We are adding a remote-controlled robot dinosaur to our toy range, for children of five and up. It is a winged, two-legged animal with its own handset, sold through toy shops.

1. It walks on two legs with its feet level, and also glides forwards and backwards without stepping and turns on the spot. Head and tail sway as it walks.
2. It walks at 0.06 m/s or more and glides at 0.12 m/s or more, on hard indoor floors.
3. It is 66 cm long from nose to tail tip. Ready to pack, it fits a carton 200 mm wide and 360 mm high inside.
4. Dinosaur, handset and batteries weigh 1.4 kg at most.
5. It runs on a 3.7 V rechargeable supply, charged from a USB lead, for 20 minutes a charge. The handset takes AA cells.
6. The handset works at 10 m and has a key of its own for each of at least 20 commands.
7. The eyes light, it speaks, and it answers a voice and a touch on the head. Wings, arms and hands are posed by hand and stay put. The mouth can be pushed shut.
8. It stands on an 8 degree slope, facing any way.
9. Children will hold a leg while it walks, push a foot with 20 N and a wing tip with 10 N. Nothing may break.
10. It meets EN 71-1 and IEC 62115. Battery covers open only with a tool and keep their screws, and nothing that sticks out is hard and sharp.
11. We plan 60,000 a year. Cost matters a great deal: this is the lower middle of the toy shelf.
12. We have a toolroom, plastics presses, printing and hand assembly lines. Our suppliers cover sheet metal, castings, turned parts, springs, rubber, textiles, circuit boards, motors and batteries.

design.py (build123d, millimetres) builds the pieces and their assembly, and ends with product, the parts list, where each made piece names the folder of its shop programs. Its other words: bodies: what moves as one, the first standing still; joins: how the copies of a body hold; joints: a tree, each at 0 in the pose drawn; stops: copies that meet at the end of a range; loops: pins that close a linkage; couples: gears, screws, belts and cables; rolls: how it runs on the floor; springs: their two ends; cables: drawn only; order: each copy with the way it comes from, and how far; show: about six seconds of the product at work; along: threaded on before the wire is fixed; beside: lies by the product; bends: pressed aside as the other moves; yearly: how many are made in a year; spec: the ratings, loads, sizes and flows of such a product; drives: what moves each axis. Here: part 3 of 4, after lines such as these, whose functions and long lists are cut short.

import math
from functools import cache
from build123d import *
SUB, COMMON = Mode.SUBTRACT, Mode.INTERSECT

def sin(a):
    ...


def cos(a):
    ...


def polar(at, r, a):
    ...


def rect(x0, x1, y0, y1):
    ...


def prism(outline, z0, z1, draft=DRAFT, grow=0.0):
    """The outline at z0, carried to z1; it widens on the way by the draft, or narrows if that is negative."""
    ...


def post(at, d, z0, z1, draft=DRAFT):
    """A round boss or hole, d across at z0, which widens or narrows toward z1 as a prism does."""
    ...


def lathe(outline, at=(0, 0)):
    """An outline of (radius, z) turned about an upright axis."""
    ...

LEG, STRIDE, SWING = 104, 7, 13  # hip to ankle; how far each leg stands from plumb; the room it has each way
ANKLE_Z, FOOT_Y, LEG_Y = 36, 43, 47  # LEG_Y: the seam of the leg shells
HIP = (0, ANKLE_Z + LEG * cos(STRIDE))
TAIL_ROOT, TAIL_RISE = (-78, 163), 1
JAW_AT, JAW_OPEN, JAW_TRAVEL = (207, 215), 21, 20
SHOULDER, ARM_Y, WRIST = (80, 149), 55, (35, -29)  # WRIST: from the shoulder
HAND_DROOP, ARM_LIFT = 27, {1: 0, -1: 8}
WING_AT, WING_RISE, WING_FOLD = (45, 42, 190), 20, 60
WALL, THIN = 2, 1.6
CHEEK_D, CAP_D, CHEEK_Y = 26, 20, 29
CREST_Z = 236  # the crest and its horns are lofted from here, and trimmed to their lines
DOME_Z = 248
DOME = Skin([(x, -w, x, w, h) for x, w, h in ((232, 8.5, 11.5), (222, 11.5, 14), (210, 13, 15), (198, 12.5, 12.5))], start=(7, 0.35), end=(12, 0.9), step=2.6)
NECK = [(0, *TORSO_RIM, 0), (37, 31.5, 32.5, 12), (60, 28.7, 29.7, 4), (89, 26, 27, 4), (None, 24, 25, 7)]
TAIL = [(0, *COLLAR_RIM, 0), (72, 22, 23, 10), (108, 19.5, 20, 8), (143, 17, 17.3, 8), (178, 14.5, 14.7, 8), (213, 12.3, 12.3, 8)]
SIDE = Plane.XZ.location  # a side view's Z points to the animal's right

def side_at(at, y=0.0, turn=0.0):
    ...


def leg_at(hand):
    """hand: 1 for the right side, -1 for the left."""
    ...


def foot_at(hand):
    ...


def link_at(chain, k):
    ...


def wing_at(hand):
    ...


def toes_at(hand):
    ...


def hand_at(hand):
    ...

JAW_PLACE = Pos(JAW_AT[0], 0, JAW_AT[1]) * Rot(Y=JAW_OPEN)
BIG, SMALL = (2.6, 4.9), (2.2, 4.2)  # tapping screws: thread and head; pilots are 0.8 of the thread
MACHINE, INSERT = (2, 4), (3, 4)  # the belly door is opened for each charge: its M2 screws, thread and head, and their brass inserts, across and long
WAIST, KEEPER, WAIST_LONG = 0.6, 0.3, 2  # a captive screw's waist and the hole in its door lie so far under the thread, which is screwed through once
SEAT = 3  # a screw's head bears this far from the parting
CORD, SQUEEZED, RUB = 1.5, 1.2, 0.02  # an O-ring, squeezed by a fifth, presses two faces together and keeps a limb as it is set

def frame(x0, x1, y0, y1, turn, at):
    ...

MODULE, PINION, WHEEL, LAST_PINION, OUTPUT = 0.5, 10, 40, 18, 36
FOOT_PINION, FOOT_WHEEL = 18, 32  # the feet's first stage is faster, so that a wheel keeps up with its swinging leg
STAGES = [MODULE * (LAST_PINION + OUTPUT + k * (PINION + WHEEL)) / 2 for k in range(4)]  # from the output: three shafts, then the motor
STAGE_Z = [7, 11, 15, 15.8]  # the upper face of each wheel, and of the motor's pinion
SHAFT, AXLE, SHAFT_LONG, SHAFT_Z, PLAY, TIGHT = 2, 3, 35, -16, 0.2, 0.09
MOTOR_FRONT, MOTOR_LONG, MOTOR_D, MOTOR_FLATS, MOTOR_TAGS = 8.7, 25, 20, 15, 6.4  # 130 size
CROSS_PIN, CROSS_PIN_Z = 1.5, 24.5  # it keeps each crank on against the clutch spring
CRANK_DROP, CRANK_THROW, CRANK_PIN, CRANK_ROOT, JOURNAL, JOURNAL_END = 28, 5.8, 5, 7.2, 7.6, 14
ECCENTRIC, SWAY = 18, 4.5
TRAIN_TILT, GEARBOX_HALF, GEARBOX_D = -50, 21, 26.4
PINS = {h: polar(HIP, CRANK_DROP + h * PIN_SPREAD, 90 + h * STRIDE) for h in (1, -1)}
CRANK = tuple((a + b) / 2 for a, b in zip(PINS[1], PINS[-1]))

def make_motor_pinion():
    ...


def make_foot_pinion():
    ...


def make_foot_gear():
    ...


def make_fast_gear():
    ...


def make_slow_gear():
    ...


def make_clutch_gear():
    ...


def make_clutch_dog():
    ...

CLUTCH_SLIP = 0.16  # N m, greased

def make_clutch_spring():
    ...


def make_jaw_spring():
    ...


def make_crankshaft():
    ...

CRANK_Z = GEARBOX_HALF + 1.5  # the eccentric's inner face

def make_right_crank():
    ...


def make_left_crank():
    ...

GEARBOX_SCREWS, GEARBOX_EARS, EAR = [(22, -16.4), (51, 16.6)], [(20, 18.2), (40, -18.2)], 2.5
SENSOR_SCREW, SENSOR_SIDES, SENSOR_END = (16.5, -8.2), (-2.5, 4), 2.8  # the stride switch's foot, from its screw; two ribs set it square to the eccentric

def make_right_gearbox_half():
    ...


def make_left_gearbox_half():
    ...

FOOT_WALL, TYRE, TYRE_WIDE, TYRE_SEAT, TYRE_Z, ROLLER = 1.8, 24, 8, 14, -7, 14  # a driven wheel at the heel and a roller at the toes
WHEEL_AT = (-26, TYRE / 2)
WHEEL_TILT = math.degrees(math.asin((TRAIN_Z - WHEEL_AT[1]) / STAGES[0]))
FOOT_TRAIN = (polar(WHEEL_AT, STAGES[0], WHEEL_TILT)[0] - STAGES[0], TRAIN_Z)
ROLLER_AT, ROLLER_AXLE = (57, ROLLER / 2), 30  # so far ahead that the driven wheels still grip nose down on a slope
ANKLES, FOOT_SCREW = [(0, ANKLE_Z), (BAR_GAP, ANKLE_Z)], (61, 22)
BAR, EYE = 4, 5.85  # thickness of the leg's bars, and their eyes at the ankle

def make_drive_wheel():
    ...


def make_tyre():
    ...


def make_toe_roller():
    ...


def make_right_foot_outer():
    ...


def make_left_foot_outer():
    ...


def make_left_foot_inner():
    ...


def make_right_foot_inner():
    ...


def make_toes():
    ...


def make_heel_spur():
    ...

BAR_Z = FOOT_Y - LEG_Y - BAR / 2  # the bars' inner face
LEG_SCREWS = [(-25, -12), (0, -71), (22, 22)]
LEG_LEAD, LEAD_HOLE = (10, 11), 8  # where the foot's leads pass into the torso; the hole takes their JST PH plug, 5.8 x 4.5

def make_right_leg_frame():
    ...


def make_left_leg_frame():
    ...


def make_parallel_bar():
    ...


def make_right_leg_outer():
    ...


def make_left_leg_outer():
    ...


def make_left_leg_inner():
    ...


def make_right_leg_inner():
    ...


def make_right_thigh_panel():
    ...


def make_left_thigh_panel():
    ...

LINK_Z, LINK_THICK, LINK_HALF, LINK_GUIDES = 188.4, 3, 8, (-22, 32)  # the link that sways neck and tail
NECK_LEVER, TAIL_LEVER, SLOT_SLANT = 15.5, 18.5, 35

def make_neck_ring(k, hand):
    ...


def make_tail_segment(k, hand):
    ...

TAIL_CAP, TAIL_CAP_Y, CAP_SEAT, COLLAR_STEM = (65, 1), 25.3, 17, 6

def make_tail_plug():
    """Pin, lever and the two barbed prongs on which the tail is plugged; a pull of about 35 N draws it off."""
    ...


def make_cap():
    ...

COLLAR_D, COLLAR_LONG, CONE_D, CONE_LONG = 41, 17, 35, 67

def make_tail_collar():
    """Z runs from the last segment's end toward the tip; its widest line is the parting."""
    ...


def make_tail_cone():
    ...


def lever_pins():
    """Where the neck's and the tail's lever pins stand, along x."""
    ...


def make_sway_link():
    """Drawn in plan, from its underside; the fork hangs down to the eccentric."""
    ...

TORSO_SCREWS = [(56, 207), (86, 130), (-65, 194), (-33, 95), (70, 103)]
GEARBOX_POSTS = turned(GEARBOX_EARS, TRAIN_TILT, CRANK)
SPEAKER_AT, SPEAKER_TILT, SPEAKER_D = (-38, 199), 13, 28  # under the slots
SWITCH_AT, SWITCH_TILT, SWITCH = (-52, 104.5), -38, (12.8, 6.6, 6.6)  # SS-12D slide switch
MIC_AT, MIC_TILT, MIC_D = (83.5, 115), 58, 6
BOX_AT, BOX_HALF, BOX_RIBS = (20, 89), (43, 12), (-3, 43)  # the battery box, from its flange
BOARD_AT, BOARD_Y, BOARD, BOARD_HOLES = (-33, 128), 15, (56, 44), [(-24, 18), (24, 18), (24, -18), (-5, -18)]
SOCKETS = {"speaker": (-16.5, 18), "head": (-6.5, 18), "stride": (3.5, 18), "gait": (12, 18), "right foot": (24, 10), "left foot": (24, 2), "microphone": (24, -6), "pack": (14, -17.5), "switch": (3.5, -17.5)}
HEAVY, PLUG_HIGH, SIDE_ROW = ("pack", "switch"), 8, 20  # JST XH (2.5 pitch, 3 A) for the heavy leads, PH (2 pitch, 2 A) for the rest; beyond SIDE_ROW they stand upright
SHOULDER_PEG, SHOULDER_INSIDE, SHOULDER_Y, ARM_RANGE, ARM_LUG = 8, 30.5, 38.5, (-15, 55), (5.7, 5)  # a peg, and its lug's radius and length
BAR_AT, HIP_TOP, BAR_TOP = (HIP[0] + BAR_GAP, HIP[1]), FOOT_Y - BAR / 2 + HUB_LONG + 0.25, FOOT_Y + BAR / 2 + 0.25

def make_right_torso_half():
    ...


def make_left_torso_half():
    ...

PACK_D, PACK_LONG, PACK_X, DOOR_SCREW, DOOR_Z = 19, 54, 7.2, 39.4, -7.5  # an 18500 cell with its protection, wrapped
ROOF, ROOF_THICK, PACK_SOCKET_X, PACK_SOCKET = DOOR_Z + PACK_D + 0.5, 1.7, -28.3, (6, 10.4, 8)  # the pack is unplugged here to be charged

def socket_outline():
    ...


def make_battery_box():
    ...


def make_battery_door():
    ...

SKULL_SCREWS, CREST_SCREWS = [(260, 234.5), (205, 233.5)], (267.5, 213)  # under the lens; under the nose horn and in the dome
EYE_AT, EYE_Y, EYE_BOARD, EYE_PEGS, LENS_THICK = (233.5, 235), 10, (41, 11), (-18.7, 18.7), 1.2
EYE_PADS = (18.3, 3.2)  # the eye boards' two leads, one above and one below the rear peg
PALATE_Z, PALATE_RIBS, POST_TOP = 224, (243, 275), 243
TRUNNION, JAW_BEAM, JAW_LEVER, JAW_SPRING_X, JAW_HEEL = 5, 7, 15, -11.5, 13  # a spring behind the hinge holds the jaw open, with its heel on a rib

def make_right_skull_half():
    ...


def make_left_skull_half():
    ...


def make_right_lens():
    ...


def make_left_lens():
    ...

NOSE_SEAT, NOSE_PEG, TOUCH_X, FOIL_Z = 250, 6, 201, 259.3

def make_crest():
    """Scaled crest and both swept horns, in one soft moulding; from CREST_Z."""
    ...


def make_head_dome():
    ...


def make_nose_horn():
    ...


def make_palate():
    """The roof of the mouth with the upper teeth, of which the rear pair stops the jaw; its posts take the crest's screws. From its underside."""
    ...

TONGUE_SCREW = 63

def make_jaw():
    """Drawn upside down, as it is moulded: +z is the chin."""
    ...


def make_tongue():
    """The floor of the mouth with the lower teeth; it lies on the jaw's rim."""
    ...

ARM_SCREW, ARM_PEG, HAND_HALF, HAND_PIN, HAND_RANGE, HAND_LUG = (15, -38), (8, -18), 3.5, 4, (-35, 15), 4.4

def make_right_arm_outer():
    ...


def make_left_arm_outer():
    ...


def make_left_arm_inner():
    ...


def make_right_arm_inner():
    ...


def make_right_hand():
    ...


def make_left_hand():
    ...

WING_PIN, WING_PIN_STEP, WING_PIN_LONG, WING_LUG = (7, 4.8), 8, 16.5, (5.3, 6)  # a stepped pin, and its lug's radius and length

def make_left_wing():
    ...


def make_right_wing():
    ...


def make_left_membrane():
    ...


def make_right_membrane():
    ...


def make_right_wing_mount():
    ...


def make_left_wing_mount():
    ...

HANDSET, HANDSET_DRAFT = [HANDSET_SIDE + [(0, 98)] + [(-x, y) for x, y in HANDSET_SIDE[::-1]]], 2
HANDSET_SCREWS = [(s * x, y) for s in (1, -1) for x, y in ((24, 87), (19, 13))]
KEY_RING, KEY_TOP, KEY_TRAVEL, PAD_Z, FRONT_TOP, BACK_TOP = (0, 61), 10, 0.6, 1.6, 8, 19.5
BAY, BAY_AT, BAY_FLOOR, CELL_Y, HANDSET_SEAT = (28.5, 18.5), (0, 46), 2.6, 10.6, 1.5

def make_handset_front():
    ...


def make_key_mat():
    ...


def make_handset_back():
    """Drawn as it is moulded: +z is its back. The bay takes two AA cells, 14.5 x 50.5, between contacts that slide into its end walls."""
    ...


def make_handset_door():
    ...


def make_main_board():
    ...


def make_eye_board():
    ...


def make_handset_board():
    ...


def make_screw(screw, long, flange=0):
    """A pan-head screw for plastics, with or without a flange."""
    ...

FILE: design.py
def make_captive_screw(screw, long, pointed=False):
    """A pan-head screw with a waist, which turns freely in its door and stays there."""
    d, head = screw
    tip = [(0.1 * d, -long), (d / 2, 0.8 * d - long)] if pointed else [(d / 2 - 0.25, -long), (d / 2, 0.25 - long)]
    waist = [(d / 2, -WAIST_LONG), ((d - WAIST) / 2, -WAIST_LONG), ((d - WAIST) / 2, 0)]
    with BuildPart() as part:
        add(lathe([(0, -long), *tip, *waist, (head / 2, 0), (head / 2, 0.48 * d), (head / 3, 0.83 * d), (0, 0.83 * d)]))
        add([prism(frame(-0.3 * d, 0.3 * d, -0.22, 0.22, a, (0, 0)), 0.35 * d, d, 3) for a in (0, 90)], mode=SUB)
    return part.part


def make_insert():
    with BuildPart() as insert:
        Cylinder(INSERT[0] / 2, INSERT[1], align=(Align.CENTER, Align.CENTER, Align.MAX))
        Hole(MACHINE[0] / 2)
    return insert.part


def make_dowel(d, long):
    with BuildPart() as pin:
        Cylinder(d / 2, long, align=(Align.CENTER, Align.CENTER, Align.MIN))
        chamfer(pin.edges().filter_by(GeomType.CIRCLE), 0.2)
    return pin.part


def make_o_ring(inside):
    with BuildPart() as ring:
        Torus((inside + CORD) / 2, CORD / 2)
    return ring.part


CLIP_AT = (183.85, 0, 216)  # on the front of the skull's bearing box


def make_cable_clip():
    with BuildPart() as clip:
        Box(3.2, 8.4, 4)
        Box(1.4, 6.4, 4, mode=SUB)
    return clip.part


def make_motor():
    with BuildPart() as motor:
        with BuildSketch():
            Circle(MOTOR_D / 2)
            Rectangle(MOTOR_FLATS, MOTOR_D + 1, mode=COMMON)
        extrude(amount=-MOTOR_LONG)
        add([post((0, 0), 6, 0, 1.6, 0), post((0, 0), 10, -MOTOR_LONG, -MOTOR_LONG - 2, 0), *(prism(rect(-0.9, 0.9, y - 0.2, y + 0.2), -MOTOR_LONG, -MOTOR_LONG - 2.2, 0) for y in (-MOTOR_TAGS, MOTOR_TAGS))])
        add(post((0, 0), SHAFT + 0.04, 2, -MOTOR_LONG - 1.1, 0), mode=SUB)
    return motor.part


def make_motor_rotor():
    with BuildPart() as rotor:
        add(post((0, 0), SHAFT, -MOTOR_LONG - 1, 9.5, 0))
    return rotor.part


def make_battery_pack():
    with BuildPart() as pack:
        Cylinder(PACK_D / 2, PACK_LONG)
        fillet(pack.edges().filter_by(GeomType.CIRCLE), 1.5)
    return pack.part


PACK_PLUG = 5  # so far it goes in, and so far it stands out


def make_pack_socket():
    side = PACK_SOCKET[1] / 2
    with BuildPart() as body:
        add([prism(socket_outline(), 0, PACK_SOCKET[2], 0), prism(socket_outline(), -1, 0, 0, 1)])
        add([Plane.YZ * prism([(s * side, ROOF_THICK + 0.1), (s * (side + 0.5), ROOF_THICK + 0.1), (s * side, ROOF_THICK + 2.5)], -1.5, 1.5, 0) for s in (1, -1)])
        add(prism(socket_outline(), -2, PACK_PLUG, 0, -0.8), mode=SUB)
    return body.part


def make_pack_plug():
    with BuildPart() as plug:
        add(prism(socket_outline(), -PACK_PLUG, PACK_PLUG, 0, -0.79))
    return plug.part


def make_speaker():
    r = SPEAKER_D / 2
    with BuildPart() as speaker:
        add(lathe([(0, -5.5), (7, -5.5), (7, -2.5), (7.8, -1.25), (r, -1.25), (r, 1.25), (r - 1.5, 1.25), (5, -0.2), (0, 0.8)]))
    return speaker.part


def make_microphone():
    with BuildPart() as microphone:
        Cylinder(MIC_D / 2, 2.7)
    return microphone.part


KNOB, KNOB_TRAVEL = 3, 3


def make_main_switch():
    with BuildPart() as switch:
        Box(*SWITCH)
        with Locations(*((x, SWITCH[1] / 2 + 2, 0) for x in (-4, 0, 4))):
            Box(0.9, 4, 0.5)
        with Locations((0, -SWITCH[1] / 2, 0)):
            Box(KNOB + KNOB_TRAVEL, 5, KNOB + 0.1, mode=SUB)
    return switch.part


def make_switch_knob():
    with BuildPart() as knob:
        with Locations((-KNOB_TRAVEL / 2, 2.5 - SWITCH[1] / 2, 0)):
            Box(KNOB, 9, KNOB, align=(Align.CENTER, Align.MAX, Align.CENTER))
    return knob.part


LEAF_Y = -ECCENTRIC / 2 - SWAY + 1.2 - SENSOR_SCREW[1]  # the left eccentric presses the leaf 1.2 once in each turn


def make_stride_switch():
    with BuildPart() as switch:
        add(prism(rect(*SENSOR_SIDES, LEAF_Y - 2.5, SENSOR_END), 0, -2, 0))
        add(prism(rect(*SENSOR_SIDES, LEAF_Y - 2.5, LEAF_Y + 1.4), -2, -5.5, 0))
        add(post((0, 0), SMALL[0] + 0.2, 1, -3, 0), mode=SUB)
    return switch.part


def make_stride_leaf():
    with BuildPart() as leaf:
        add(prism(rect(-SENSOR_SCREW[0] - 3, SENSOR_SIDES[0], LEAF_Y - 0.2, LEAF_Y), -2, -5, 0))
    return leaf.part


def make_touch_foil():
    with BuildPart() as foil:
        add(prism(rect(TOUCH_X - 6, TOUCH_X + 6, -6, 6), 4, 20, 0))
        add(DOME.solid(THIN + 0.03), mode=COMMON)
        add(DOME.solid(THIN + 0.25), mode=SUB)
    return foil.part


CELL_D, CELL_LONG, CONTACT_PIP = 14.3, 50.3, 1.8


def make_cell():
    with BuildPart() as cell:
        add(lathe([(0, 0), (CELL_D / 2 - 0.4, 0), (CELL_D / 2, 0.5), (CELL_D / 2, 48.6), (CELL_D / 2 - 0.4, 49.1), (2.55, 49.1), (2.55, CELL_LONG), (0, CELL_LONG)]))
    return cell.part


def make_contact(*poles):
    """A plate with a pip for each cell's plus (1) and a conical spring for each minus (-1); Z points at the cells."""
    places = [0] if len(poles) == 1 else [-CELL_Y, CELL_Y]
    reach = {1: CONTACT_PIP, -1: 2 * BAY[0] - 0.8 - CELL_LONG - CONTACT_PIP}
    with BuildPart() as contact:
        add(prism(rect(-7.15, 7.5, places[0] - 5.5, places[-1] + 5.5), -0.4, 0, 0))
        add([lathe([(0, 0), (3.6, 0), (2, reach[pole]), (0, reach[pole])], (0, y)) for pole, y in zip(poles, places)])
    return contact.part


# ---------------------------------------------------------------- where the pieces stand
HANDS, OVER = (1, -1), Rot(X=180)  # right, left
GEARBOX = side_at(CRANK, turn=TRAIN_TILT)
TRAINS = [GEARBOX, *(foot_at(h) * Pos(*FOOT_TRAIN) * Rot(X=90 + 90 * h) for h in HANDS)]  # gait, right foot, left foot
TAIL_END = Pos(*(SIDE * Pos(*polar(TAIL_ROOT, TAIL[-1][0], 180 - TAIL_RISE))).position) * Rot(Y=TAIL_RISE - 90)
BOX_PLACE, BOARD_PLACE, SWITCH_PLACE = Pos(BOX_AT[0], 0, BOX_AT[1]), side_at(BOARD_AT, BOARD_Y), side_at(SWITCH_AT, turn=SWITCH_TILT)
SPEAKER_PLACE, MIC_PLACE = side_at(SPEAKER_AT, turn=SPEAKER_TILT) * Rot(X=-90), side_at(MIC_AT, turn=MIC_TILT) * Rot(X=90)
PACK_PLACE, SOCKET_PLACE = BOX_PLACE * Pos(PACK_X, 0, DOOR_Z + 0.3 + PACK_D / 2), BOX_PLACE * Pos(PACK_SOCKET_X, 0, ROOF)
SENSOR_PLACE = GEARBOX * Pos(*SENSOR_SCREW, -GEARBOX_HALF)
HANDSET_PLACE = Pos(-102, -141, 0.08) * Rot(Z=33) * SIDE * Rot(X=-HANDSET_DRAFT)
HANDSET_BACK = HANDSET_PLACE * Rot(Y=180)
BAY_PLACE = HANDSET_BACK * Pos(*BAY_AT, BAY_FLOOR + CELL_D / 2)


def outward(place, hand):
    """A side view's frame, turned so that its Z points out of that side."""
    return place * Rot(X=90 - 90 * hand)


def wheel_at(hand):
    return outward(foot_at(hand) * Pos(*WHEEL_AT) * Rot(Z=WHEEL_TILT * (1 + LAST_PINION / OUTPUT)), hand)


def arm_at(hand):
    return side_at(SHOULDER, -hand * ARM_Y, ARM_LIFT[hand])


def eye_at(hand):
    return outward(side_at(EYE_AT, -hand * EYE_Y), hand)


def mount_at(hand):
    return Pos(WING_AT[0], -hand * WING_AT[1], WING_AT[2]) * Plane.YZ.location


def contact_at(end, y=0.0):
    return BAY_PLACE * Pos(end * (BAY[0] - 0.4), y) * Rot(Y=-90 * end) * Rot(Z=90 - 90 * end)


if __name__ == "__main__":
    big_screw, small_screw, flange_screw, gear_shaft = make_screw(BIG, 8), make_screw(SMALL, 6.5), make_screw(BIG, 8, 10), make_dowel(SHAFT, SHAFT_LONG)
    assembly = Compound(children=[
        SIDE * make_left_torso_half(),  # Left torso half-1
        SIDE * make_right_torso_half(),  # Right torso half-1
        *[SIDE * Pos(*p, SEAT + EAR * (p in GEARBOX_POSTS)) * big_screw for p in TORSO_SCREWS + GEARBOX_POSTS],  # Torso screw
        BOX_PLACE * make_battery_box(),  # Battery box-1
        BOX_PLACE * Pos(Z=DOOR_Z) * OVER * make_battery_door(),  # Battery door-1
        *[BOX_PLACE * Pos(s * DOOR_SCREW, 0, DOOR_Z) * OVER * make_insert() for s in HANDS],  # Door insert
        *[BOX_PLACE * Pos(s * DOOR_SCREW, 0, DOOR_Z - 1.8) * OVER * make_captive_screw(MACHINE, 6) for s in HANDS],  # Door screw
        PACK_PLACE * Rot(Y=90) * make_battery_pack(),  # Battery pack-1
        SOCKET_PLACE * make_pack_socket(),  # Pack socket-1
        SOCKET_PLACE * make_pack_plug(),  # Pack plug-1
        BOARD_PLACE * make_main_board(),  # Main board-1
        *[BOARD_PLACE * Pos(*p, 1.6) * small_screw for p in BOARD_HOLES],  # Board screw
        SPEAKER_PLACE * make_speaker(),  # Speaker-1
        MIC_PLACE * make_microphone(),  # Microphone-1
        SWITCH_PLACE * make_main_switch(),  # Main switch-1
        SWITCH_PLACE * make_switch_knob(),  # Switch knob-1
        GEARBOX * make_left_gearbox_half(),  # Left gearbox half-1
        GEARBOX * make_right_gearbox_half(),  # Right gearbox half-1
        *[GEARBOX * Pos(*p, EAR) * make_screw(SMALL, 8) for p in GEARBOX_SCREWS],  # Gearbox screw
        SENSOR_PLACE * make_stride_switch(),  # Stride switch-1
        SENSOR_PLACE * make_stride_leaf(),  # Stride leaf-1
        SENSOR_PLACE * Pos(Z=-2) * OVER * small_screw,  # Stride screw-1
        *[t * Pos(STAGES[3], 0, MOTOR_FRONT) * make_motor() for t in TRAINS],  # Motor
        *[t * Pos(STAGES[3], 0, MOTOR_FRONT) * make_motor_rotor() for t in TRAINS],  # Motor rotor
        GEARBOX * Pos(STAGES[3], 0, STAGE_Z[3]) * OVER * make_motor_pinion(),  # Motor pinion-1
        *[t * Pos(STAGES[3], 0, STAGE_Z[3]) * OVER * make_foot_pinion() for t in TRAINS[1:]],  # Foot pinion
        *[t * Pos(STAGES[2], 0, STAGE_Z[2]) * OVER * make_foot_gear() for t in TRAINS[1:]],  # Foot gear
        *[t * Pos(STAGES[k], 0, STAGE_Z[k]) * OVER * make_fast_gear() for t, k in zip([*TRAINS, GEARBOX], (1, 1, 1, 2))],  # Fast gear
        *[t * Pos(STAGES[0], 0, STAGE_Z[0]) * OVER * make_slow_gear() for t in TRAINS],  # Slow gear
        *[t * Pos(STAGES[k], 0, SHAFT_Z) * gear_shaft for t in TRAINS for k in range(3)],  # Gear shaft
        side_at(CRANK) * make_crankshaft(),  # Crankshaft-1
        side_at(CRANK) * make_clutch_gear(),  # Clutch gear-1
        side_at(CRANK) * make_clutch_dog(),  # Clutch dog-1
        side_at(CRANK) * Pos(Z=-JOURNAL_END) * make_clutch_spring(),  # Clutch spring-1
        side_at(CRANK, -CRANK_Z) * make_right_crank(),  # Right crank-1
        side_at(CRANK, CRANK_Z) * OVER * make_left_crank(),  # Left crank-1
        *[Pos(CRANK[0], -h * CROSS_PIN_Z, CRANK[1] - 3) * make_dowel(CROSS_PIN, 6) for h in HANDS],  # Cross pin
        Pos(Z=LINK_Z) * make_sway_link(),  # Sway link-1
        leg_at(1) * Pos(Z=BAR_Z) * make_right_leg_frame(),  # Right leg frame-1
        leg_at(-1) * Pos(Z=-BAR_Z) * make_left_leg_frame(),  # Left leg frame-1
        *[side_at(BAR_AT, -h * FOOT_Y, h * STRIDE) * make_parallel_bar() for h in HANDS],  # Parallel bar
        *[outward(side_at(p, -h * y), h) * flange_screw for h in HANDS for p, y in ((HIP, HIP_TOP), (BAR_AT, BAR_TOP))],  # Hip screw
        leg_at(1) * make_right_leg_outer(),  # Right leg outer-1
        leg_at(1) * make_right_leg_inner(),  # Right leg inner-1
        leg_at(-1) * make_left_leg_outer(),  # Left leg outer-1
        leg_at(-1) * make_left_leg_inner(),  # Left leg inner-1
        *[outward(leg_at(h) * Pos(*p, -h * SEAT), -h) * big_screw for h in HANDS for p in LEG_SCREWS],  # Leg screw
        leg_at(1) * make_right_thigh_panel(),  # Right thigh panel-1
        leg_at(-1) * make_left_thigh_panel(),  # Left thigh panel-1
        foot_at(1) * make_right_foot_outer(),  # Right foot outer-1
        foot_at(1) * make_right_foot_inner(),  # Right foot inner-1
        foot_at(-1) * make_left_foot_outer(),  # Left foot outer-1
        foot_at(-1) * make_left_foot_inner(),  # Left foot inner-1
        *[outward(foot_at(h) * Pos(*p, -h * z), -h) * big_screw for h in HANDS for p, z in ((ANKLES[0], SEAT + BAR / 2 + 0.2), (FOOT_SCREW, SEAT))],  # Foot screw
        *[wheel_at(h) * make_drive_wheel() for h in HANDS],  # Drive wheel
        *[wheel_at(h) * Pos(Z=-TYRE_Z) * make_tyre() for h in HANDS],  # Tyre

        *[wheel_at(h) * OVER * Pos(Z=SHAFT_Z) * make_dowel(AXLE, SHAFT_LONG) for h in HANDS],  # Wheel axle
        *[foot_at(h) * Pos(*ROLLER_AT) * make_toe_roller() for h in HANDS],  # Toe roller
        *[foot_at(h) * Pos(*ROLLER_AT, -ROLLER_AXLE / 2) * make_dowel(AXLE, ROLLER_AXLE) for h in HANDS],  # Roller axle
        *[toes_at(h) * make_toes() for h in HANDS],  # Toes
        *[foot_at(h) * make_heel_spur() for h in HANDS],  # Heel spur
        link_at(NECK, 1) * make_neck_ring(1, 1),  # Neck ring A right-1
        link_at(NECK, 1) * make_neck_ring(1, -1),  # Neck ring A left-1
        link_at(NECK, 2) * make_neck_ring(2, 1),  # Neck ring B right-1
        link_at(NECK, 2) * make_neck_ring(2, -1),  # Neck ring B left-1
        link_at(NECK, 3) * make_neck_ring(3, 1),  # Neck ring C right-1
        link_at(NECK, 3) * make_neck_ring(3, -1),  # Neck ring C left-1
        SIDE * make_right_skull_half(),  # Right skull half-1
        SIDE * make_left_skull_half(),  # Left skull half-1
        *[SIDE * Pos(*p, SEAT) * small_screw for p in SKULL_SCREWS],  # Skull screw
        *[eye_at(h) * make_eye_board() for h in HANDS],  # Eye board
        *[eye_at(h) * OVER * small_screw for h in HANDS],  # Eye screw
        Pos(*CLIP_AT) * make_cable_clip(),  # Cable clip-1
        SIDE * make_right_lens(),  # Right lens-1
        SIDE * make_left_lens(),  # Left lens-1
        Pos(Z=CREST_Z) * make_crest(),  # Crest-1
        Pos(CREST_SCREWS[0], 0, POST_TOP + 1.8) * small_screw,  # Crest screw-1
        Pos(Z=DOME_Z) * make_head_dome(),  # Head dome-1
        Pos(Z=DOME_Z) * make_touch_foil(),  # Touch foil-1
        Pos(CREST_SCREWS[1], 0, DOME_Z + 1.6) * make_screw(SMALL, 13),  # Dome screw-1
        Pos(CREST_SCREWS[0], 0, NOSE_SEAT) * make_nose_horn(),  # Nose horn-1
        Pos(Z=PALATE_Z) * make_palate(),  # Palate-1
        JAW_PLACE * OVER * make_jaw(),  # Jaw-1
        JAW_PLACE * make_tongue(),  # Tongue-1
        JAW_PLACE * Pos(TONGUE_SCREW, 0, 1.2) * small_screw,  # Tongue screw-1
        JAW_PLACE * Pos(JAW_SPRING_X, 0, -1.5) * OVER * make_jaw_spring(),  # Jaw spring-1
        *[outward(p * Pos(Z=h * y), h) * make_cap() for p, y in ((side_at(JAW_AT), CHEEK_Y), (link_at(TAIL, 1) * Pos(*TAIL_CAP) * OVER, TAIL_CAP_Y)) for h in HANDS],  # Cap
        link_at(TAIL, 1) * make_tail_plug(),  # Tail plug-1
        link_at(TAIL, 1) * make_tail_segment(1, 1),  # Tail segment A right-1
        link_at(TAIL, 1) * make_tail_segment(1, -1),  # Tail segment A left-1
        link_at(TAIL, 1) * Pos(*TAIL_CAP, -SEAT) * OVER * small_screw,  # Tail screw-1
        link_at(TAIL, 2) * make_tail_segment(2, 1),  # Tail segment B right-1
        link_at(TAIL, 2) * make_tail_segment(2, -1),  # Tail segment B left-1
        link_at(TAIL, 3) * make_tail_segment(3, 1),  # Tail segment C right-1
        link_at(TAIL, 3) * make_tail_segment(3, -1),  # Tail segment C left-1
        link_at(TAIL, 4) * make_tail_segment(4, 1),  # Tail segment D right-1
        link_at(TAIL, 4) * make_tail_segment(4, -1),  # Tail segment D left-1
        link_at(TAIL, 5) * make_tail_segment(5, 1),  # Tail segment E right-1
        link_at(TAIL, 5) * make_tail_segment(5, -1),  # Tail segment E left-1
        TAIL_END * make_tail_collar(),  # Tail collar-1
        TAIL_END * Pos(Z=COLLAR_LONG - 3) * make_tail_cone(),  # Tail cone-1
        arm_at(1) * make_right_arm_outer(),  # Right arm outer-1
        arm_at(1) * make_right_arm_inner(),  # Right arm inner-1
        arm_at(-1) * make_left_arm_outer(),  # Left arm outer-1
        arm_at(-1) * make_left_arm_inner(),  # Left arm inner-1
        *[outward(arm_at(h) * Pos(*ARM_SCREW, -h * SEAT), -h) * small_screw for h in HANDS],  # Arm screw
        *[side_at(SHOULDER, -h * (SHOULDER_INSIDE - SQUEEZED / 2)) * make_o_ring(7.5) for h in HANDS],  # Shoulder ring
        *[outward(side_at(SHOULDER, -h * (SHOULDER_INSIDE - SQUEEZED)), -h) * flange_screw for h in HANDS],  # Shoulder screw
        *[arm_at(h) * Pos(*WRIST, h * (HAND_HALF + SQUEEZED / 2)) * make_o_ring(HAND_PIN) for h in HANDS],  # Wrist ring
        hand_at(1) * make_right_hand(),  # Right hand-1
        hand_at(-1) * make_left_hand(),  # Left hand-1
        mount_at(1) * make_right_wing_mount(),  # Right wing mount-1
        mount_at(-1) * make_left_wing_mount(),  # Left wing mount-1
        wing_at(1) * make_right_wing(),  # Right wing-1
        wing_at(-1) * make_left_wing(),  # Left wing-1
        *[mount_at(h) * Pos(Z=WING_PIN_LONG - SQUEEZED / 2) * make_o_ring(4.5) for h in HANDS],  # Wing ring
        *[mount_at(h) * Pos(Z=WING_PIN_LONG) * make_screw(SMALL, 6.5, 8) for h in HANDS],  # Wing screw
        wing_at(1) * make_right_membrane(),  # Right membrane-1
        wing_at(-1) * make_left_membrane(),  # Left membrane-1
        HANDSET_PLACE * make_handset_front(),  # Handset front-1
        HANDSET_PLACE * Pos(Z=PAD_Z) * make_key_mat(),  # Key mat-1
        HANDSET_BACK * Pos(Z=-PAD_Z) * make_handset_board(),  # Handset board-1
        HANDSET_BACK * make_handset_back(),  # Handset back-1
        *[HANDSET_BACK * Pos(*p, HANDSET_SEAT) * make_screw(SMALL, 8) for p in HANDSET_SCREWS],  # Handset screw
        contact_at(-1) * make_contact(1, -1),  # Link contact-1
        contact_at(1, -CELL_Y) * make_contact(1),  # Plus contact-1
        contact_at(1, CELL_Y) * make_contact(-1),  # Minus contact-1
        *[BAY_PLACE * Pos(s * (BAY[0] - 0.4 - CONTACT_PIP - CELL_LONG), -s * CELL_Y) * Rot(Y=90 * s) * make_cell() for s in HANDS],  # Cell
        HANDSET_BACK * Pos(*BAY_AT, BACK_TOP - 1.8) * make_handset_door(),  # Handset door-1
        HANDSET_BACK * Pos(*BAY_AT, BACK_TOP) * make_captive_screw(SMALL, 6.5, True),  # Cell door screw-1
    ])


# ---------------------------------------------------------------- the product
SIDES = [("right", "Right", 1, 1), ("left", "Left", -1, 2)]  # in joints' names, in pieces' names, hand, number of its copies
LETTERS, CROSSWISE, UPRIGHT = "ABCDE", [0, 1, 0], [0, 0, 1]
GEARED = [("gait", "torso", "gait"), ("right drive", "right foot", "right wheel"), ("left drive", "left foot", "left wheel")]  # each train, its housing and its output
STAGE_NAMES = ["slow gear", "middle gear", "fast gear", "rotor"]
MOTOR_TORQUE, MOTOR_STALL, MOTOR_RPM, EFFICIENCY = 0.0009, 0.0036, 9000, 0.9 ** 4  # N m rated and stalled, speed unloaded; of four meshes
STEP = 4 * LEG * CRANK_THROW / CRANK_DROP  # how far it walks in one turn of the crank
LEG_REACH, LEG_LEAN = math.degrees(math.asin(CRANK_THROW / math.dist(CRANK, HIP))) + 0.1, math.degrees(math.atan2(CRANK[0], CRANK[1] - HIP[1]))
DRIVEN_SWING = {"neck 1": (-12.8, 11), "tail 1": (-10.5, 9.3)}  # what the sway link's slots give


def xyz(place, *point):
    return [round(v, 3) for v in (place * Pos(*point)).position] if point else [round(v, 3) for v in place.position]


def made(material, finish, *names):
    return {name: {"folder": name.lower().replace(" ", "_"), "material": material, "finish": finish} for name in names}


def bought(what, *names, **more):
    return {name: {"bought": what, **more} for name in names}


def pair(*names):
    return [f"{side} {name}" for name in names for side in ("Right", "Left")]


def copies(name, *numbers):
    return [f"{name}-{n}" for n in numbers]


def halves(name, k):
    return [f"{name} {LETTERS[k - 1]} {side}-1" for side in ("right", "left")]


def hinge(name, on, place, axis, travel=None, moves=None, **more):
    return {"name": name, "type": "hinge", "on": on, "moves": moves or name, "at": xyz(place), "axis": axis, **({"range": [round(a, 1) for a in travel]} if travel else {}), **more}


def stage(t, k):
    """The gear of stage k in train t, and the shaft that it is pressed on."""
    gears = [f"Slow gear-{t + 1}", f"Fast gear-{t + 1}", *((f"Foot gear-{t}", f"Foot pinion-{t}") if t else ("Fast gear-4", "Motor pinion-1"))]
    return [gears[k], f"Gear shaft-{3 * t + k + 1}" if k < 3 else f"Motor rotor-{t + 1}"]


def put(what, way=None, travel=30):
    return {"put": what if isinstance(what, list) else [what], **({"from": [round(v, 4) for v in way], "travel": travel} if way else {})}


def group(name, *steps):
    return {"group": name, "steps": list(steps)}


WHITE, GREY, DARK, BLACK, NATURAL = "#f3f3f1 plastic", "#77797c plastic", "#505153 plastic", "#1d1d1f plastic", "#ece8dc plastic"
LINKS = [("Neck ring", k) for k in (1, 2, 3)] + [("Tail segment", k) for k in (1, 2, 3, 4, 5)]
PIECES = {
    **made("ABS", WHITE, *pair("torso half", "skull half", "leg outer", "leg inner", "foot outer", "foot inner", "arm outer", "arm inner"), *(n[:-2] for link in LINKS for n in halves(*link)),
           "Jaw", "Battery box", "Battery door", "Handset front", "Handset back", "Handset door"),
    **made("ABS", "#a9abaf plastic", *pair("thigh panel", "membrane")),
    **made("ABS", GREY, *pair("wing", "wing mount"), "Cap", "Tail collar", "Palate", "Tongue"),
    **made("ABS", BLACK, "Head dome"),
    **made("PA6", BLACK, *pair("gearbox half")),
    **made("PA6", NATURAL, *pair("leg frame")),
    **made("acetal (POM)", NATURAL, "Motor pinion", "Foot pinion", "Foot gear", "Fast gear", "Slow gear", "Clutch gear", "Clutch dog", *pair("crank"), "Sway link", "Tail plug", "Parallel bar", "Drive wheel", "Toe roller"),
    **made("TPE", DARK, "Toes", "Heel spur"),
    **made("TPE", BLACK, "Tyre"),
    **made("TPU", DARK, "Nose horn"),
    **made("TPU", BLACK, "Crest"),
    **made("PVC", DARK, *pair("hand")),  # hands and cone are of a soft, plasticised grade
    **made("PVC", WHITE, "Tail cone"),
    **made("PC", "#1668b8 clear plastic", *pair("lens")),
    **made("silicone", "#1f6fc4 rubber", "Key mat"),
    **made("alloy steel 42CrMo4", "steel", "Crankshaft"),
    **made("spring steel", "steel", "Clutch spring", "Jaw spring"),
    **made("FR4", "green plastic", "Main board", "Eye board", "Handset board"),
    **bought("TAPPING 2.6x8", "Torso screw", "Leg screw", "Foot screw"),
    **bought("TAPPING 2.2x6.5", "Board screw", "Stride screw", "Skull screw", "Eye screw", "Crest screw", "Tongue screw", "Tail screw", "Arm screw"),
    **bought("TAPPING 2.2x8", "Gearbox screw", "Handset screw"),
    **bought("TAPPING 2.2x13", "Dome screw"),
    **bought("flange-head screw for plastics 2.6 x 8, flange 10", "Hip screw", "Shoulder screw", material="steel", finish="zinc steel", grams=0.8, threads=[{"male": True, "d": BIG[0], "pitch": -1.17, "from": [0, 0, 0], "to": [0, 0, -8]}]),
    **bought("flange-head screw for plastics 2.2 x 6.5, flange 8", "Wing screw", material="steel", finish="zinc steel", grams=0.4, threads=[{"male": True, "d": SMALL[0], "pitch": -0.99, "from": [0, 0, 0], "to": [0, 0, -6.5]}]),
    **bought("captive pan-head screw M2 x 6, waist 1.4", "Door screw", material="steel", finish="zinc steel", grams=0.2, threads=[{"male": True, "d": MACHINE[0], "pitch": 0.4, "from": [0, 0, -WAIST_LONG], "to": [0, 0, -6]}]),
    **bought("captive pan-head screw for plastics 2.2 x 6.5, waist 1.6", "Cell door screw", material="steel", finish="zinc steel", grams=0.3, threads=[{"male": True, "d": SMALL[0], "pitch": -0.99, "from": [0, 0, -WAIST_LONG], "to": [0, 0, -6.5]}]),
    **bought("INSERT M2x4", "Door insert"),
    **bought("ORING 7.5x1.5", "Shoulder ring"),
    **bought("ORING 4.5x1.5", "Wing ring"),
    **bought("ORING 4x1.5", "Wrist ring"),
    **bought("self-adhesive cable clip for a flat harness, 6 wide", "Cable clip", material="PA6", finish="white plastic", grams=0.1),
    **bought("gear shaft 2 x 35, knurled under the gear", "Gear shaft", material="steel", finish="steel", grams=0.85),
    **bought("axle 3 x 35, knurled under the wheel", "Wheel axle", material="steel", finish="steel", grams=1.9),
    **bought("axle 3 x 30, knurled under the wheel", "Roller axle", material="steel", finish="steel", grams=1.65),
    **bought("slotted spring pin ISO 8752, 1.5 x 6", "Cross pin", material="spring steel", finish="blackened steel", grams=0.06),
    **bought("DC motor, 130 size, 3.7 V, 9000 rpm unloaded, 1.2 A stalled, with knurled shaft and suppression capacitors", "Motor", material="steel", finish="zinc steel", grams=16),
    **bought("DC motor, 130 size, 3.7 V, 9000 rpm unloaded, 1.2 A stalled, with knurled shaft and suppression capacitors", "Motor rotor", material="steel", finish="steel", grams=0.9),
    **bought("lithium-ion battery pack 18500, 3.7 V 1200 mAh, with protection circuit and thermistor", "Battery pack", finish="blue plastic", grams=32),
    **bought("snap-in socket, 3 ways at 2.5 pitch, 3 A, keyed", "Pack socket", material="PA6", finish="black plastic", grams=0.6),
    **bought("plug, 3 ways at 2.5 pitch, 3 A, keyed, with friction lock", "Pack plug", material="PA6", finish="white plastic", grams=0.4),
    **bought("speaker 28 mm, 8 ohm 0.5 W", "Speaker", finish="black plastic", grams=5),
    **bought("electret microphone 6 x 2.7", "Microphone", finish="aluminium", grams=0.3),
    **bought("slide switch SS-12, 6 V 3 A", "Main switch", finish="zinc steel", grams=1.2),
    **bought("slide switch SS-12, 6 V 3 A", "Switch knob", finish="black plastic", grams=0.1),
    **bought("leaf switch, normally open, 16 V 0.5 A", "Stride switch", finish="black plastic", grams=0.3),
    **bought("leaf switch, normally open, 16 V 0.5 A", "Stride leaf", material="phosphor bronze", finish="brass", grams=0.1, flexible=True),
    **bought("self-adhesive copper foil 12 x 12", "Touch foil", material="copper", finish="copper", grams=0.1),
    **bought("CELL AA", "Cell"),
    **bought("AA cell contact, plus and minus linked", "Link contact", material="steel", finish="nickel", grams=1.6),
    **bought("AA cell contact, plus", "Plus contact", material="steel", finish="nickel", grams=0.6),
    **bought("AA cell contact, minus, with spring", "Minus contact", material="steel", finish="nickel", grams=0.7),
}
BODIES = {
    "torso": ["Left torso half-1", "Right torso half-1"],
    "crank": ["Crankshaft-1", "Clutch gear-1", "Clutch dog-1", "Clutch spring-1", "Right crank-1", "Left crank-1", "Cross pin-1", "Cross pin-2"],  # under overload the dog backs off and the gear turns on alone
    "sway link": ["Sway link-1"],
    "switch": ["Switch knob-1"],
    **{f"neck {k}": halves("Neck ring", k) for k in (1, 2, 3)},
    "head": [f"{n}-1" for n in (*pair("skull half", "lens"), "Crest", "Crest screw", "Head dome", "Touch foil", "Dome screw", "Nose horn", "Palate", "Jaw spring", "Cable clip")] + [c for n in ("Skull screw", "Eye board", "Eye screw", "Cap") for c in copies(n, 1, 2)],
    "jaw": ["Jaw-1", "Tongue-1", "Tongue screw-1"],
    "tail 1": [*halves("Tail segment", 1), "Tail plug-1", "Tail screw-1", "Cap-3", "Cap-4"],
    **{f"tail {k}": halves("Tail segment", k) + ["Tail collar-1", "Tail cone-1"] * (k == 5) for k in (2, 3, 4, 5)},
    **{f"{train} {name}": stage(t, k) for t, (train, _, _) in enumerate(GEARED) for k, name in enumerate(STAGE_NAMES)},
}
JOINTS = [
    hinge("gait", "torso", side_at(CRANK), CROSSWISE, moves="crank"),
    {"name": "sway", "type": "slide", "on": "torso", "moves": "sway link", "at": [LINK_GUIDES[0], 0, LINK_Z], "axis": [1, 0, 0], "range": [-SWAY, SWAY]},
    {"name": "switch", "type": "slide", "on": "torso", "moves": "switch", "at": xyz(SWITCH_PLACE), "axis": [cos(SWITCH_TILT), 0, sin(SWITCH_TILT)], "range": [0, KNOB_TRAVEL], "holds_by": ["Switch knob-1", "Main switch-1"]},
    *(hinge(name, on, link_at(NECK, k), UPRIGHT, DRIVEN_SWING.get(name, (-NECK[k][3], NECK[k][3]))) for k, (on, name) in enumerate(zip(("torso", "neck 1", "neck 2", "neck 3"), ("neck 1", "neck 2", "neck 3", "head")), 1)),
    hinge("jaw", "head", JAW_PLACE, [0, -1, 0], (0, JAW_TRAVEL)),
    *(hinge(f"tail {k}", f"tail {k - 1}" if k > 1 else "torso", link_at(TAIL, k), UPRIGHT, DRIVEN_SWING.get(f"tail {k}", (-TAIL[k][3], TAIL[k][3]))) for k in range(1, 6)),
]
JOINS = [["Pack socket-1", "Battery box-1", "snap"], ["Pack plug-1", "Pack socket-1", "press"], ["Cross pin-1", "Crankshaft-1", "press"], ["Cross pin-2", "Crankshaft-1", "press"],
         ["Right crank-1", "Crankshaft-1", "press"], ["Left crank-1", "Crankshaft-1", "press"], ["Nose horn-1", "Crest-1", "glue"], ["Cable clip-1", "Left skull half-1", "glue"], ["Touch foil-1", "Head dome-1", "glue"], ["Tail cone-1", "Tail collar-1", "glue"],
         *([insert, "Battery box-1", "press"] for insert in copies("Door insert", 1, 2)),
         *([*stage(t, k), "press"] for t in range(3) for k in range(4)), *([*halves(*link), "glue"] for link in LINKS if link != ("Tail segment", 1)),
         *(["Tail collar-1", half, "glue"] for half in halves("Tail segment", 5)), *(["Tail plug-1", half, "snap"] for half in halves("Tail segment", 1))]
STOPS = [{"joint": "jaw", "at": 0, "between": ["Jaw-1", "Right skull half-1"]}, {"joint": "jaw", "at": JAW_TRAVEL, "between": ["Tongue-1", "Palate-1"]}]
STOPS += [{"joint": "switch", "at": at, "between": ["Switch knob-1", "Main switch-1"]} for at in (0, KNOB_TRAVEL)]
for way, side in ((1, 1), (-1, 0)):  # each skirt meets a lug in the link before it
    STOPS += [{"joint": f"neck {k}", "at": way * NECK[k][3], "between": [halves("Neck ring", k)[side], halves("Neck ring", k - 1)[side]]} for k in (2, 3)]
    STOPS += [{"joint": "head", "at": way * NECK[4][3], "between": [pair("skull half-1")[side], halves("Neck ring", 3)[side]]}]
    STOPS += [{"joint": f"tail {k}", "at": way * TAIL[k][3], "between": [halves("Tail segment", k)[1 - side], halves("Tail segment", k - 1)[1 - side]]} for k in (2, 3, 4, 5)]
LOOPS = [{"between": ["sway link", "crank"], "type": "slot", "at": xyz(side_at(CRANK, -CRANK_Z - 2), 0, SWAY), "axis": CROSSWISE, "along": UPRIGHT},
         *({"between": ["sway link", body], "type": "slot", "at": [round(x, 3), 0, LINK_Z + LINK_THICK / 2], "axis": UPRIGHT, "along": [cos(SLOT_SLANT), sin(SLOT_SLANT), 0]} for body, x in zip(("neck 1", "tail 1"), lever_pins()))]

for side, Side, h, n in SIDES:
    BODIES |= {f"{side} leg": [f"{Side} {p}-1" for p in ("leg frame", "leg outer", "leg inner", "thigh panel")] + copies("Leg screw", 3 * n - 2, 3 * n - 1, 3 * n),
               f"{side} bar": [f"Parallel bar-{n}"],
               f"{side} foot": [f"{Side} foot outer-1", f"{Side} foot inner-1", f"Motor-{n + 1}", f"Toes-{n}", f"Heel spur-{n}", *copies("Foot screw", 2 * n - 1, 2 * n)],
               f"{side} wheel": [f"Drive wheel-{n}", f"Tyre-{n}", f"Wheel axle-{n}"],
               f"{side} roller": [f"Toe roller-{n}", f"Roller axle-{n}"],
               f"{side} arm": [f"{Side} arm inner-1", f"{Side} arm outer-1", f"Arm screw-{n}", f"Shoulder screw-{n}", f"Shoulder ring-{n}", f"Wrist ring-{n}"],
               f"{side} hand": [f"{Side} hand-1"],
               f"{side} wing": [f"{Side} wing-1", f"{Side} membrane-1", f"Wing screw-{n}", f"Wing ring-{n}"]}
    hip = (h * STRIDE + LEG_LEAN - LEG_REACH, h * STRIDE + LEG_LEAN + LEG_REACH)
    lift = [a - ARM_LIFT[h] for a in ARM_RANGE]
    keyed = {"shoulder": [f"{Side} arm inner-1", f"{Side} torso half-1"], "wrist": [f"{Side} arm inner-1", f"{Side} hand-1"], "wing": [f"{Side} wing-1", f"{Side} wing mount-1"]}
    grips = {joint: [f"{joint.title()} ring-{n}", rubbed] for joint, (_, rubbed) in keyed.items()}
    JOINTS += [hinge(f"{side} hip", "torso", side_at(HIP, -h * FOOT_Y), CROSSWISE, hip, f"{side} leg"),
               hinge(f"{side} bar", "torso", side_at(BAR_AT, -h * FOOT_Y), CROSSWISE, hip),
               hinge(f"{side} ankle", f"{side} leg", foot_at(h) * Pos(*ANKLES[0]), [0, -1, 0], hip, f"{side} foot"),
               hinge(f"{side} wheel", f"{side} foot", foot_at(h) * Pos(*WHEEL_AT), CROSSWISE),
               hinge(f"{side} roller", f"{side} foot", foot_at(h) * Pos(*ROLLER_AT), CROSSWISE),
               hinge(f"{side} shoulder", "torso", side_at(SHOULDER, -h * (SHOULDER_INSIDE + SHOULDER_Y) / 2), [0, -1, 0], lift, f"{side} arm", holds_by=grips["shoulder"]),
               hinge(f"{side} wrist", f"{side} arm", hand_at(h), [0, -1, 0], HAND_RANGE, f"{side} hand", holds_by=grips["wrist"]),
               hinge(f"{side} wing", "torso", wing_at(h) * Pos(X=7), [-h, 0, 0], (0, WING_FOLD), holds_by=grips["wing"])]
    STOPS += [{"joint": f"{side} {joint}", "at": at, "between": keyed[joint]} for joint, travel in (("shoulder", lift), ("wrist", HAND_RANGE), ("wing", (0, WING_FOLD))) for at in travel]
    LOOPS += [{"between": [f"{side} leg", "crank"], "type": "slot", "at": xyz(side_at(PINS[h], -h * FOOT_Y)), "axis": CROSSWISE, "along": [-h * sin(STRIDE), 0, cos(STRIDE)]},
              {"between": [f"{side} foot", f"{side} bar"], "at": xyz(foot_at(h), *ANKLES[1]), "axis": CROSSWISE}]
    JOINS += [[f"Drive wheel-{n}", f"Wheel axle-{n}", "press"], [f"Tyre-{n}", f"Drive wheel-{n}", "press"], [f"Toe roller-{n}", f"Roller axle-{n}", "press"], [f"{Side} thigh panel-1", f"{Side} leg frame-1", "snap"],
              [f"Cap-{n}", f"{Side} skull half-1", "glue"], [f"Cap-{n + 2}", f"Tail segment A {side}-1", "glue"], [f"{Side} lens-1", f"{Side} skull half-1", "glue"],
              [f"{Side} wing mount-1", f"{Side} torso half-1", "glue"], [f"{Side} membrane-1", f"{Side} wing-1", "glue"]]

COUPLES, DRIVES = [], []
for t, (train, housing, output) in enumerate(GEARED):
    joints, gears = [output] + [f"{train} {name}" for name in STAGE_NAMES], [f"Drive wheel-{t}" if t else "Clutch gear-1"] + [stage(t, k)[0] for k in range(4)]
    steps = [OUTPUT / LAST_PINION, WHEEL / PINION, WHEEL / PINION, FOOT_WHEEL / FOOT_PINION if t else WHEEL / PINION]
    ratio = math.prod(steps)  # 128 for the gait, 57 in the feet
    JOINTS += [hinge(joints[k + 1], housing, TRAINS[t] * Pos(STAGES[k]), CROSSWISE) for k in range(4)]
    COUPLES += [{"follows": joints[k + 1], "drive": joints[k], "ratio": -round(steps[k], 4), "between": [gears[k + 1], gears[k]]} for k in range(4)]
    DRIVES += [{"joint": output, "by": [f"Motor-{t + 1}", f"Motor rotor-{t + 1}"], "rated": round(MOTOR_TORQUE * ratio * EFFICIENCY, 3),
                "peak": round(min(MOTOR_STALL * ratio * EFFICIENCY, CLUTCH_SLIP if not t else math.inf), 2), "speed": round(6 * MOTOR_RPM * (1 - MOTOR_TORQUE / MOTOR_STALL) / ratio)}]


# ---------------------------------------------------------------- order of assembly
RIGHT, LEFT, UP, DOWN = (0, -1, 0), (0, 1, 0), (0, 0, 1), (0, 0, -1)


def train_steps(t, way):
    """Gears are pressed on their shafts aside, and laid in from the output on, with the motor before the last gear."""
    steps = [group(f"stage {t}.{k}", put(stage(t, k)[1]), put(stage(t, k)[0], way, 40)) for k in range(3)]
    steps += [group(f"stage {t}.3", put([f"Motor-{t + 1}", stage(t, 3)[1]]), put(stage(t, 3)[0], way, 15))]
    return steps, [put(f"@stage {t}.{k}", way, 45) for k in (0, 1, 3, 2)]


def closed(name, k):
    right, left = halves(name, k)
    return [put(left, LEFT, 40), put(right, RIGHT, 40)]


ORDER = []
for side, Side, h, n in SIDES:
    out, inward = (0, -h, 0), (0, h, 0)
    aside, laid = train_steps(n, inward)
    ORDER += [*aside,
              group(f"{side} wheel", put(f"Drive wheel-{n}"), put(f"Tyre-{n}", out, 15), put(f"Wheel axle-{n}", out, 40)),
              group(f"{side} roller", put(f"Toe roller-{n}"), put(f"Roller axle-{n}", out, 30)),
              group(f"{side} leg", put(f"{Side} foot outer-1"), put(f"@{side} wheel", inward, 45), *laid, put(f"@{side} roller", inward, 40), put([f"Toes-{n}", f"Heel spur-{n}"], inward, 45),
                    put([f"{Side} leg frame-1", f"Parallel bar-{n}"], inward, 30), put(f"{Side} foot inner-1", inward, 40), put(copies("Foot screw", 2 * n - 1, 2 * n), inward),
                    put(f"{Side} leg outer-1", out, 40), put(f"{Side} leg inner-1", inward, 40), put(copies("Leg screw", 3 * n - 2, 3 * n - 1, 3 * n), inward)),
              group(f"{side} arm", put(f"{Side} arm outer-1"), put(f"Wrist ring-{n}", inward), put(f"{Side} hand-1", inward), put(f"{Side} arm inner-1", inward), put(f"Arm screw-{n}", inward)),
              group(f"{side} wing", put(f"{Side} wing-1"), put(f"{Side} membrane-1", (0, -h * sin(WING_RISE), -cos(WING_RISE)), 40), put(f"{Side} wing mount-1", (1, 0, 0), 20), put(f"Wing ring-{n}", (1, 0, 0), 8), put(f"Wing screw-{n}", (1, 0, 0), 12)),
              group(f"{side} skull", put(f"{Side} skull half-1"), put(f"Eye board-{n}", inward), put(f"Eye screw-{n}", inward))]
aside, laid = train_steps(0, RIGHT)
JAW_UP = (sin(JAW_OPEN), 0, cos(JAW_OPEN))
TIPWARD, KEYWARD = (-cos(TAIL_RISE), 0, sin(TAIL_RISE)), tuple((HANDSET_PLACE * Pos(Z=1)).position - HANDSET_PLACE.position)
BACKWARD = tuple(-v for v in KEYWARD)
ORDER += [*aside,
          group("crankshaft", put("Left crank-1"), put("Crankshaft-1", RIGHT, 15), put("Cross pin-2", UP, 10)),
          group("battery box", put("Battery box-1"), put(copies("Door insert", 1, 2), DOWN, 10), put("Pack socket-1", DOWN)),
          group("gearbox", put("Left gearbox half-1"), put(["Stride switch-1", "Stride leaf-1"], LEFT), put("Stride screw-1", LEFT), put("@crankshaft", LEFT, 55),
                *(put(f"{name}-1", RIGHT, 45) for name in ("Clutch spring", "Clutch dog", "Clutch gear")), *laid, put("Right gearbox half-1", RIGHT, 35), put(copies("Gearbox screw", 1, 2), RIGHT), put("Right crank-1", RIGHT), put("Cross pin-1", DOWN, 10)),
          group("jaw", put("Jaw-1"), put("Tongue-1", JAW_UP), put("Tongue screw-1", JAW_UP)),
          group("dome", put("Head dome-1"), put("Touch foil-1", DOWN)),
          group("head and neck", put("@left skull"), put("Cable clip-1", RIGHT), put("Palate-1", RIGHT, 40), put("@jaw", RIGHT, 60), put("Jaw spring-1", RIGHT), put("@right skull", RIGHT, 40), put(copies("Skull screw", 1, 2), RIGHT),
                put("Right lens-1", RIGHT), put("Left lens-1", LEFT), put("Cap-1", RIGHT), put("Cap-2", LEFT), put("Crest-1", UP), put("Crest screw-1", UP), put("Nose horn-1", UP), put("@dome", UP), put("Dome screw-1", UP),
                *(step for k in (3, 2, 1) for step in closed("Neck ring", k))),
          group("tail", put("Tail collar-1"), put("Tail cone-1", TIPWARD), *(step for k in (5, 4, 3, 2, 1) for step in closed("Tail segment", k)), put("Tail screw-1", RIGHT), put("Cap-3", RIGHT), put("Cap-4", LEFT)),
          group("right flank", put("Right torso half-1"), put("@right arm", RIGHT), put("Shoulder ring-1", LEFT), put("Shoulder screw-1", LEFT)),
          group("neck and link", put("@head and neck"), put("Sway link-1", UP, 10), put("Tail plug-1", DOWN, 10)),
          group("handset", put("Handset front-1"), put("Key mat-1", BACKWARD), put("Handset board-1", BACKWARD), put("Handset back-1", BACKWARD), put(copies("Handset screw", 1, 2, 3, 4), BACKWARD),
                put(["Link contact-1", "Plus contact-1", "Minus contact-1"], BACKWARD), put(["Cell-1", "Cell-2"], BACKWARD), put("Handset door-1", BACKWARD), put("Cell door screw-1", BACKWARD)),
          put("Left torso half-1"), put("@left arm", LEFT), put("Shoulder ring-2", RIGHT, 40), put("Shoulder screw-2", RIGHT, 40), put("Main board-1", RIGHT, 40), put(copies("Board screw", 1, 2, 3, 4), RIGHT, 40),
          put(["Main switch-1", "Switch knob-1"], RIGHT), put(["Speaker-1", "Microphone-1"], RIGHT, 40), put("@battery box", RIGHT, 40), put("@gearbox", RIGHT, 100), put("@neck and link", RIGHT, 80),
          put("@right flank", RIGHT, 60), put(copies("Torso screw", 1, 3, 4, 5, 6, 7), RIGHT, 50),
          {"put": ["Torso screw-2"], "path": [[0, -34, 0], [25, 0, 0]]}]  # it goes in straight, with the right arm lifted
for side, Side, h, n in SIDES:
    out = (0, -h, 0)
    ORDER += [put(f"@{side} leg", out, 40), put(copies("Hip screw", 2 * n - 1, 2 * n), out), put(f"{Side} thigh panel-1", out), put(f"@{side} wing", out, 25)]
ORDER += [put("@tail", (-1, 0, 0), 45), put(["Battery pack-1", "Pack plug-1"], DOWN), put("Battery door-1", DOWN, 10), put(copies("Door screw", 1, 2), DOWN, 12), put("@handset", RIGHT)]


# ---------------------------------------------------------------- wiring
# Rails: PACK, 3.7 V from the protected pack, passes the slide switch (which cuts everything, the drives too) and a 3 A resettable fuse to VBAT; U1 makes 3 V, 250 mA, from VBAT.
# Pack and its thermistor: the socket in the battery box, then J1. Slide switch: J2. These plugs bear 3 A. The pack is charged outside, on its USB lead, which is left out
# Gait motor: bridge U4, J3. Right foot motor: U5, J4. Left foot motor: U8, J5. Each runs on 0.45 A and stalls at 1.2 A; a bridge gives 1.8 A, its plug 2 A. There are no brakes.
# In walking, the standing foot's wheel is held and the swinging foot's is driven. Both run alike to glide, and unlike to turn.
# Speaker: amplifier U6, J6. Microphone: J7, amplifier Q2, then controller U2. Stride switch, which tells when the legs stand level: U2, J8.
# Eye boards, 60 mA each: transistor Q1, J9. Touch foil in the dome: sensor U7, J9.
# Handset: two AA cells, 3 V, 20 mA, asleep between key presses; 2.4 GHz radio modules link its board to the main board.
def stretch(body, *points, place=Location(), heading=None):
    """Points that a wire passes; it crosses them along `heading`, if one is given."""
    return [(body, (place * Pos(*p)).position, heading and (place * Pos(*heading)).position - place.position) for p in points]


def headings(points):
    runs = [(b[1] - a[1]).normalized() for a, b in zip(points, points[1:])]
    return [given or (a + b).normalized() for (_, _, given), a, b in zip(points, runs[:1] + runs, runs + runs[-1:])]


def cable(d, colour, points):
    return {"d": d, "finish": f"{colour} rubber", "through": [[body, [round(v, 2) for v in p], [round(v, 3) for v in heading]] for (body, p, _), heading in zip(points, headings(points))]}


def lead(socket, d, colours, across, run, *ends):
    """A wire from each pin of a socket on the main board. They lie side by side along the run, at first `across` it, and part to their ends."""
    (x, y), across, sides, wires = SOCKETS[socket], Vector(across), [], []
    for heading in headings(stretch("torso", (x, y, PLUG_HIGH), place=BOARD_PLACE) + run + ends[0][:1])[1:-1]:
        across = (across - heading * across.dot(heading)).normalized()
        sides.append(across)
    for k, (colour, end) in enumerate(zip(colours.split(), ends)):
        off = k - (len(ends) - 1) / 2
        pitch = 2.5 if socket in HEAVY else 2
        pin = (x, y + off * pitch) if x > SIDE_ROW else (x + off * pitch, y)
        plug = stretch("torso", (*pin, 1.6), (*pin, 1.6 + PLUG_HIGH), place=BOARD_PLACE, heading=UP)
        wires.append(cable(d, colour, plug + [(body, p + side * (off * (d + 0.2)), heading) for (body, p, heading), side in zip(run, sides)] + end))
    return wires


def motor_back(t):
    return TRAINS[t] * Pos(STAGES[3], 0, MOTOR_FRONT - MOTOR_LONG)


def foot_lead(side, h, n, in_torso):
    """Through the flank, down the leg between its two bars, in at the top of the foot, and under the motor's cradle.
    A loop in the torso lets the leg lie beside it, plugged in, until the torso is screwed shut."""
    body, hole = f"{side} foot", (HIP[0] + LEG_LEAD[0], -h * 36, HIP[1] + LEG_LEAD[1])
    sided = lambda *points: [(x, y, h * z) for x, y, z in points]
    run = (stretch("torso", *in_torso) + stretch("torso", hole, heading=(0, -h, 0)) + stretch(f"{side} leg", *sided((10, 4, 1), (13, -32, 5), (11, -70, -4)), place=leg_at(h))
           + stretch(body, *sided((11, 52, 0), (12, 31, 2)), place=foot_at(h)))
    tag = lambda s: stretch(body, (-4, s * h * MOTOR_TAGS, -1.2), (-0.9, s * h * MOTOR_TAGS, -1.2), place=motor_back(n), heading=(1, 0, 0))
    return lead(body, 1, "black red", (1, 0, 0), run, stretch(body, *sided((11, 24, 3), (5, 10, 13)), place=foot_at(h)) + tag(1), stretch(body, *sided((11, 27, 14)), place=foot_at(h)) + tag(-1))


def eye_pad(h, s, *before):
    return stretch("head", *before) + stretch("head", (EYE_AT[0] - EYE_PADS[0], -h * EYE_Y, EYE_AT[1] + s * EYE_PADS[1]), heading=(0, -h, 0))


NECK_RUN = (stretch("torso", (-25, 0, 169), (-12, 0, 181), (12, 0, 182), (45, 0, 163), (70, 0, 161)) + stretch("neck 1", (92, 0, 166), (110, 0, 176)) + stretch("neck 2", (131, 0, 186)) + stretch("neck 3", (157, 0, 195))
            + stretch("head", (177, 0, 200)) + stretch("head", (0, 0, -3), (0, 0, 3), place=Pos(*CLIP_AT), heading=UP) + stretch("head", (188, 0, 227)))
PACK_BEND = 4.3  # the pack's lead lies in a loop of this radius, so that the pack comes out before it is unplugged


def pack_lead(y):
    end, level = PACK_X - PACK_LONG / 2, DOOR_Z + 1.3 + PACK_BEND
    bends = [(end - 2 * PACK_BEND, a, 1) for a in range(150, 360, 30)] + [(end, a, -1) for a in range(180, 60, -30)]
    loop = [p for middle, a, way in bends for x, z in [polar((middle, level), PACK_BEND, a)] for p in stretch("torso", (x, y, z), place=BOX_PLACE, heading=(-way * sin(a), 0, way * cos(a)))]
    return stretch("torso", (0, y, -PACK_PLUG), place=SOCKET_PLACE, heading=DOWN) + loop
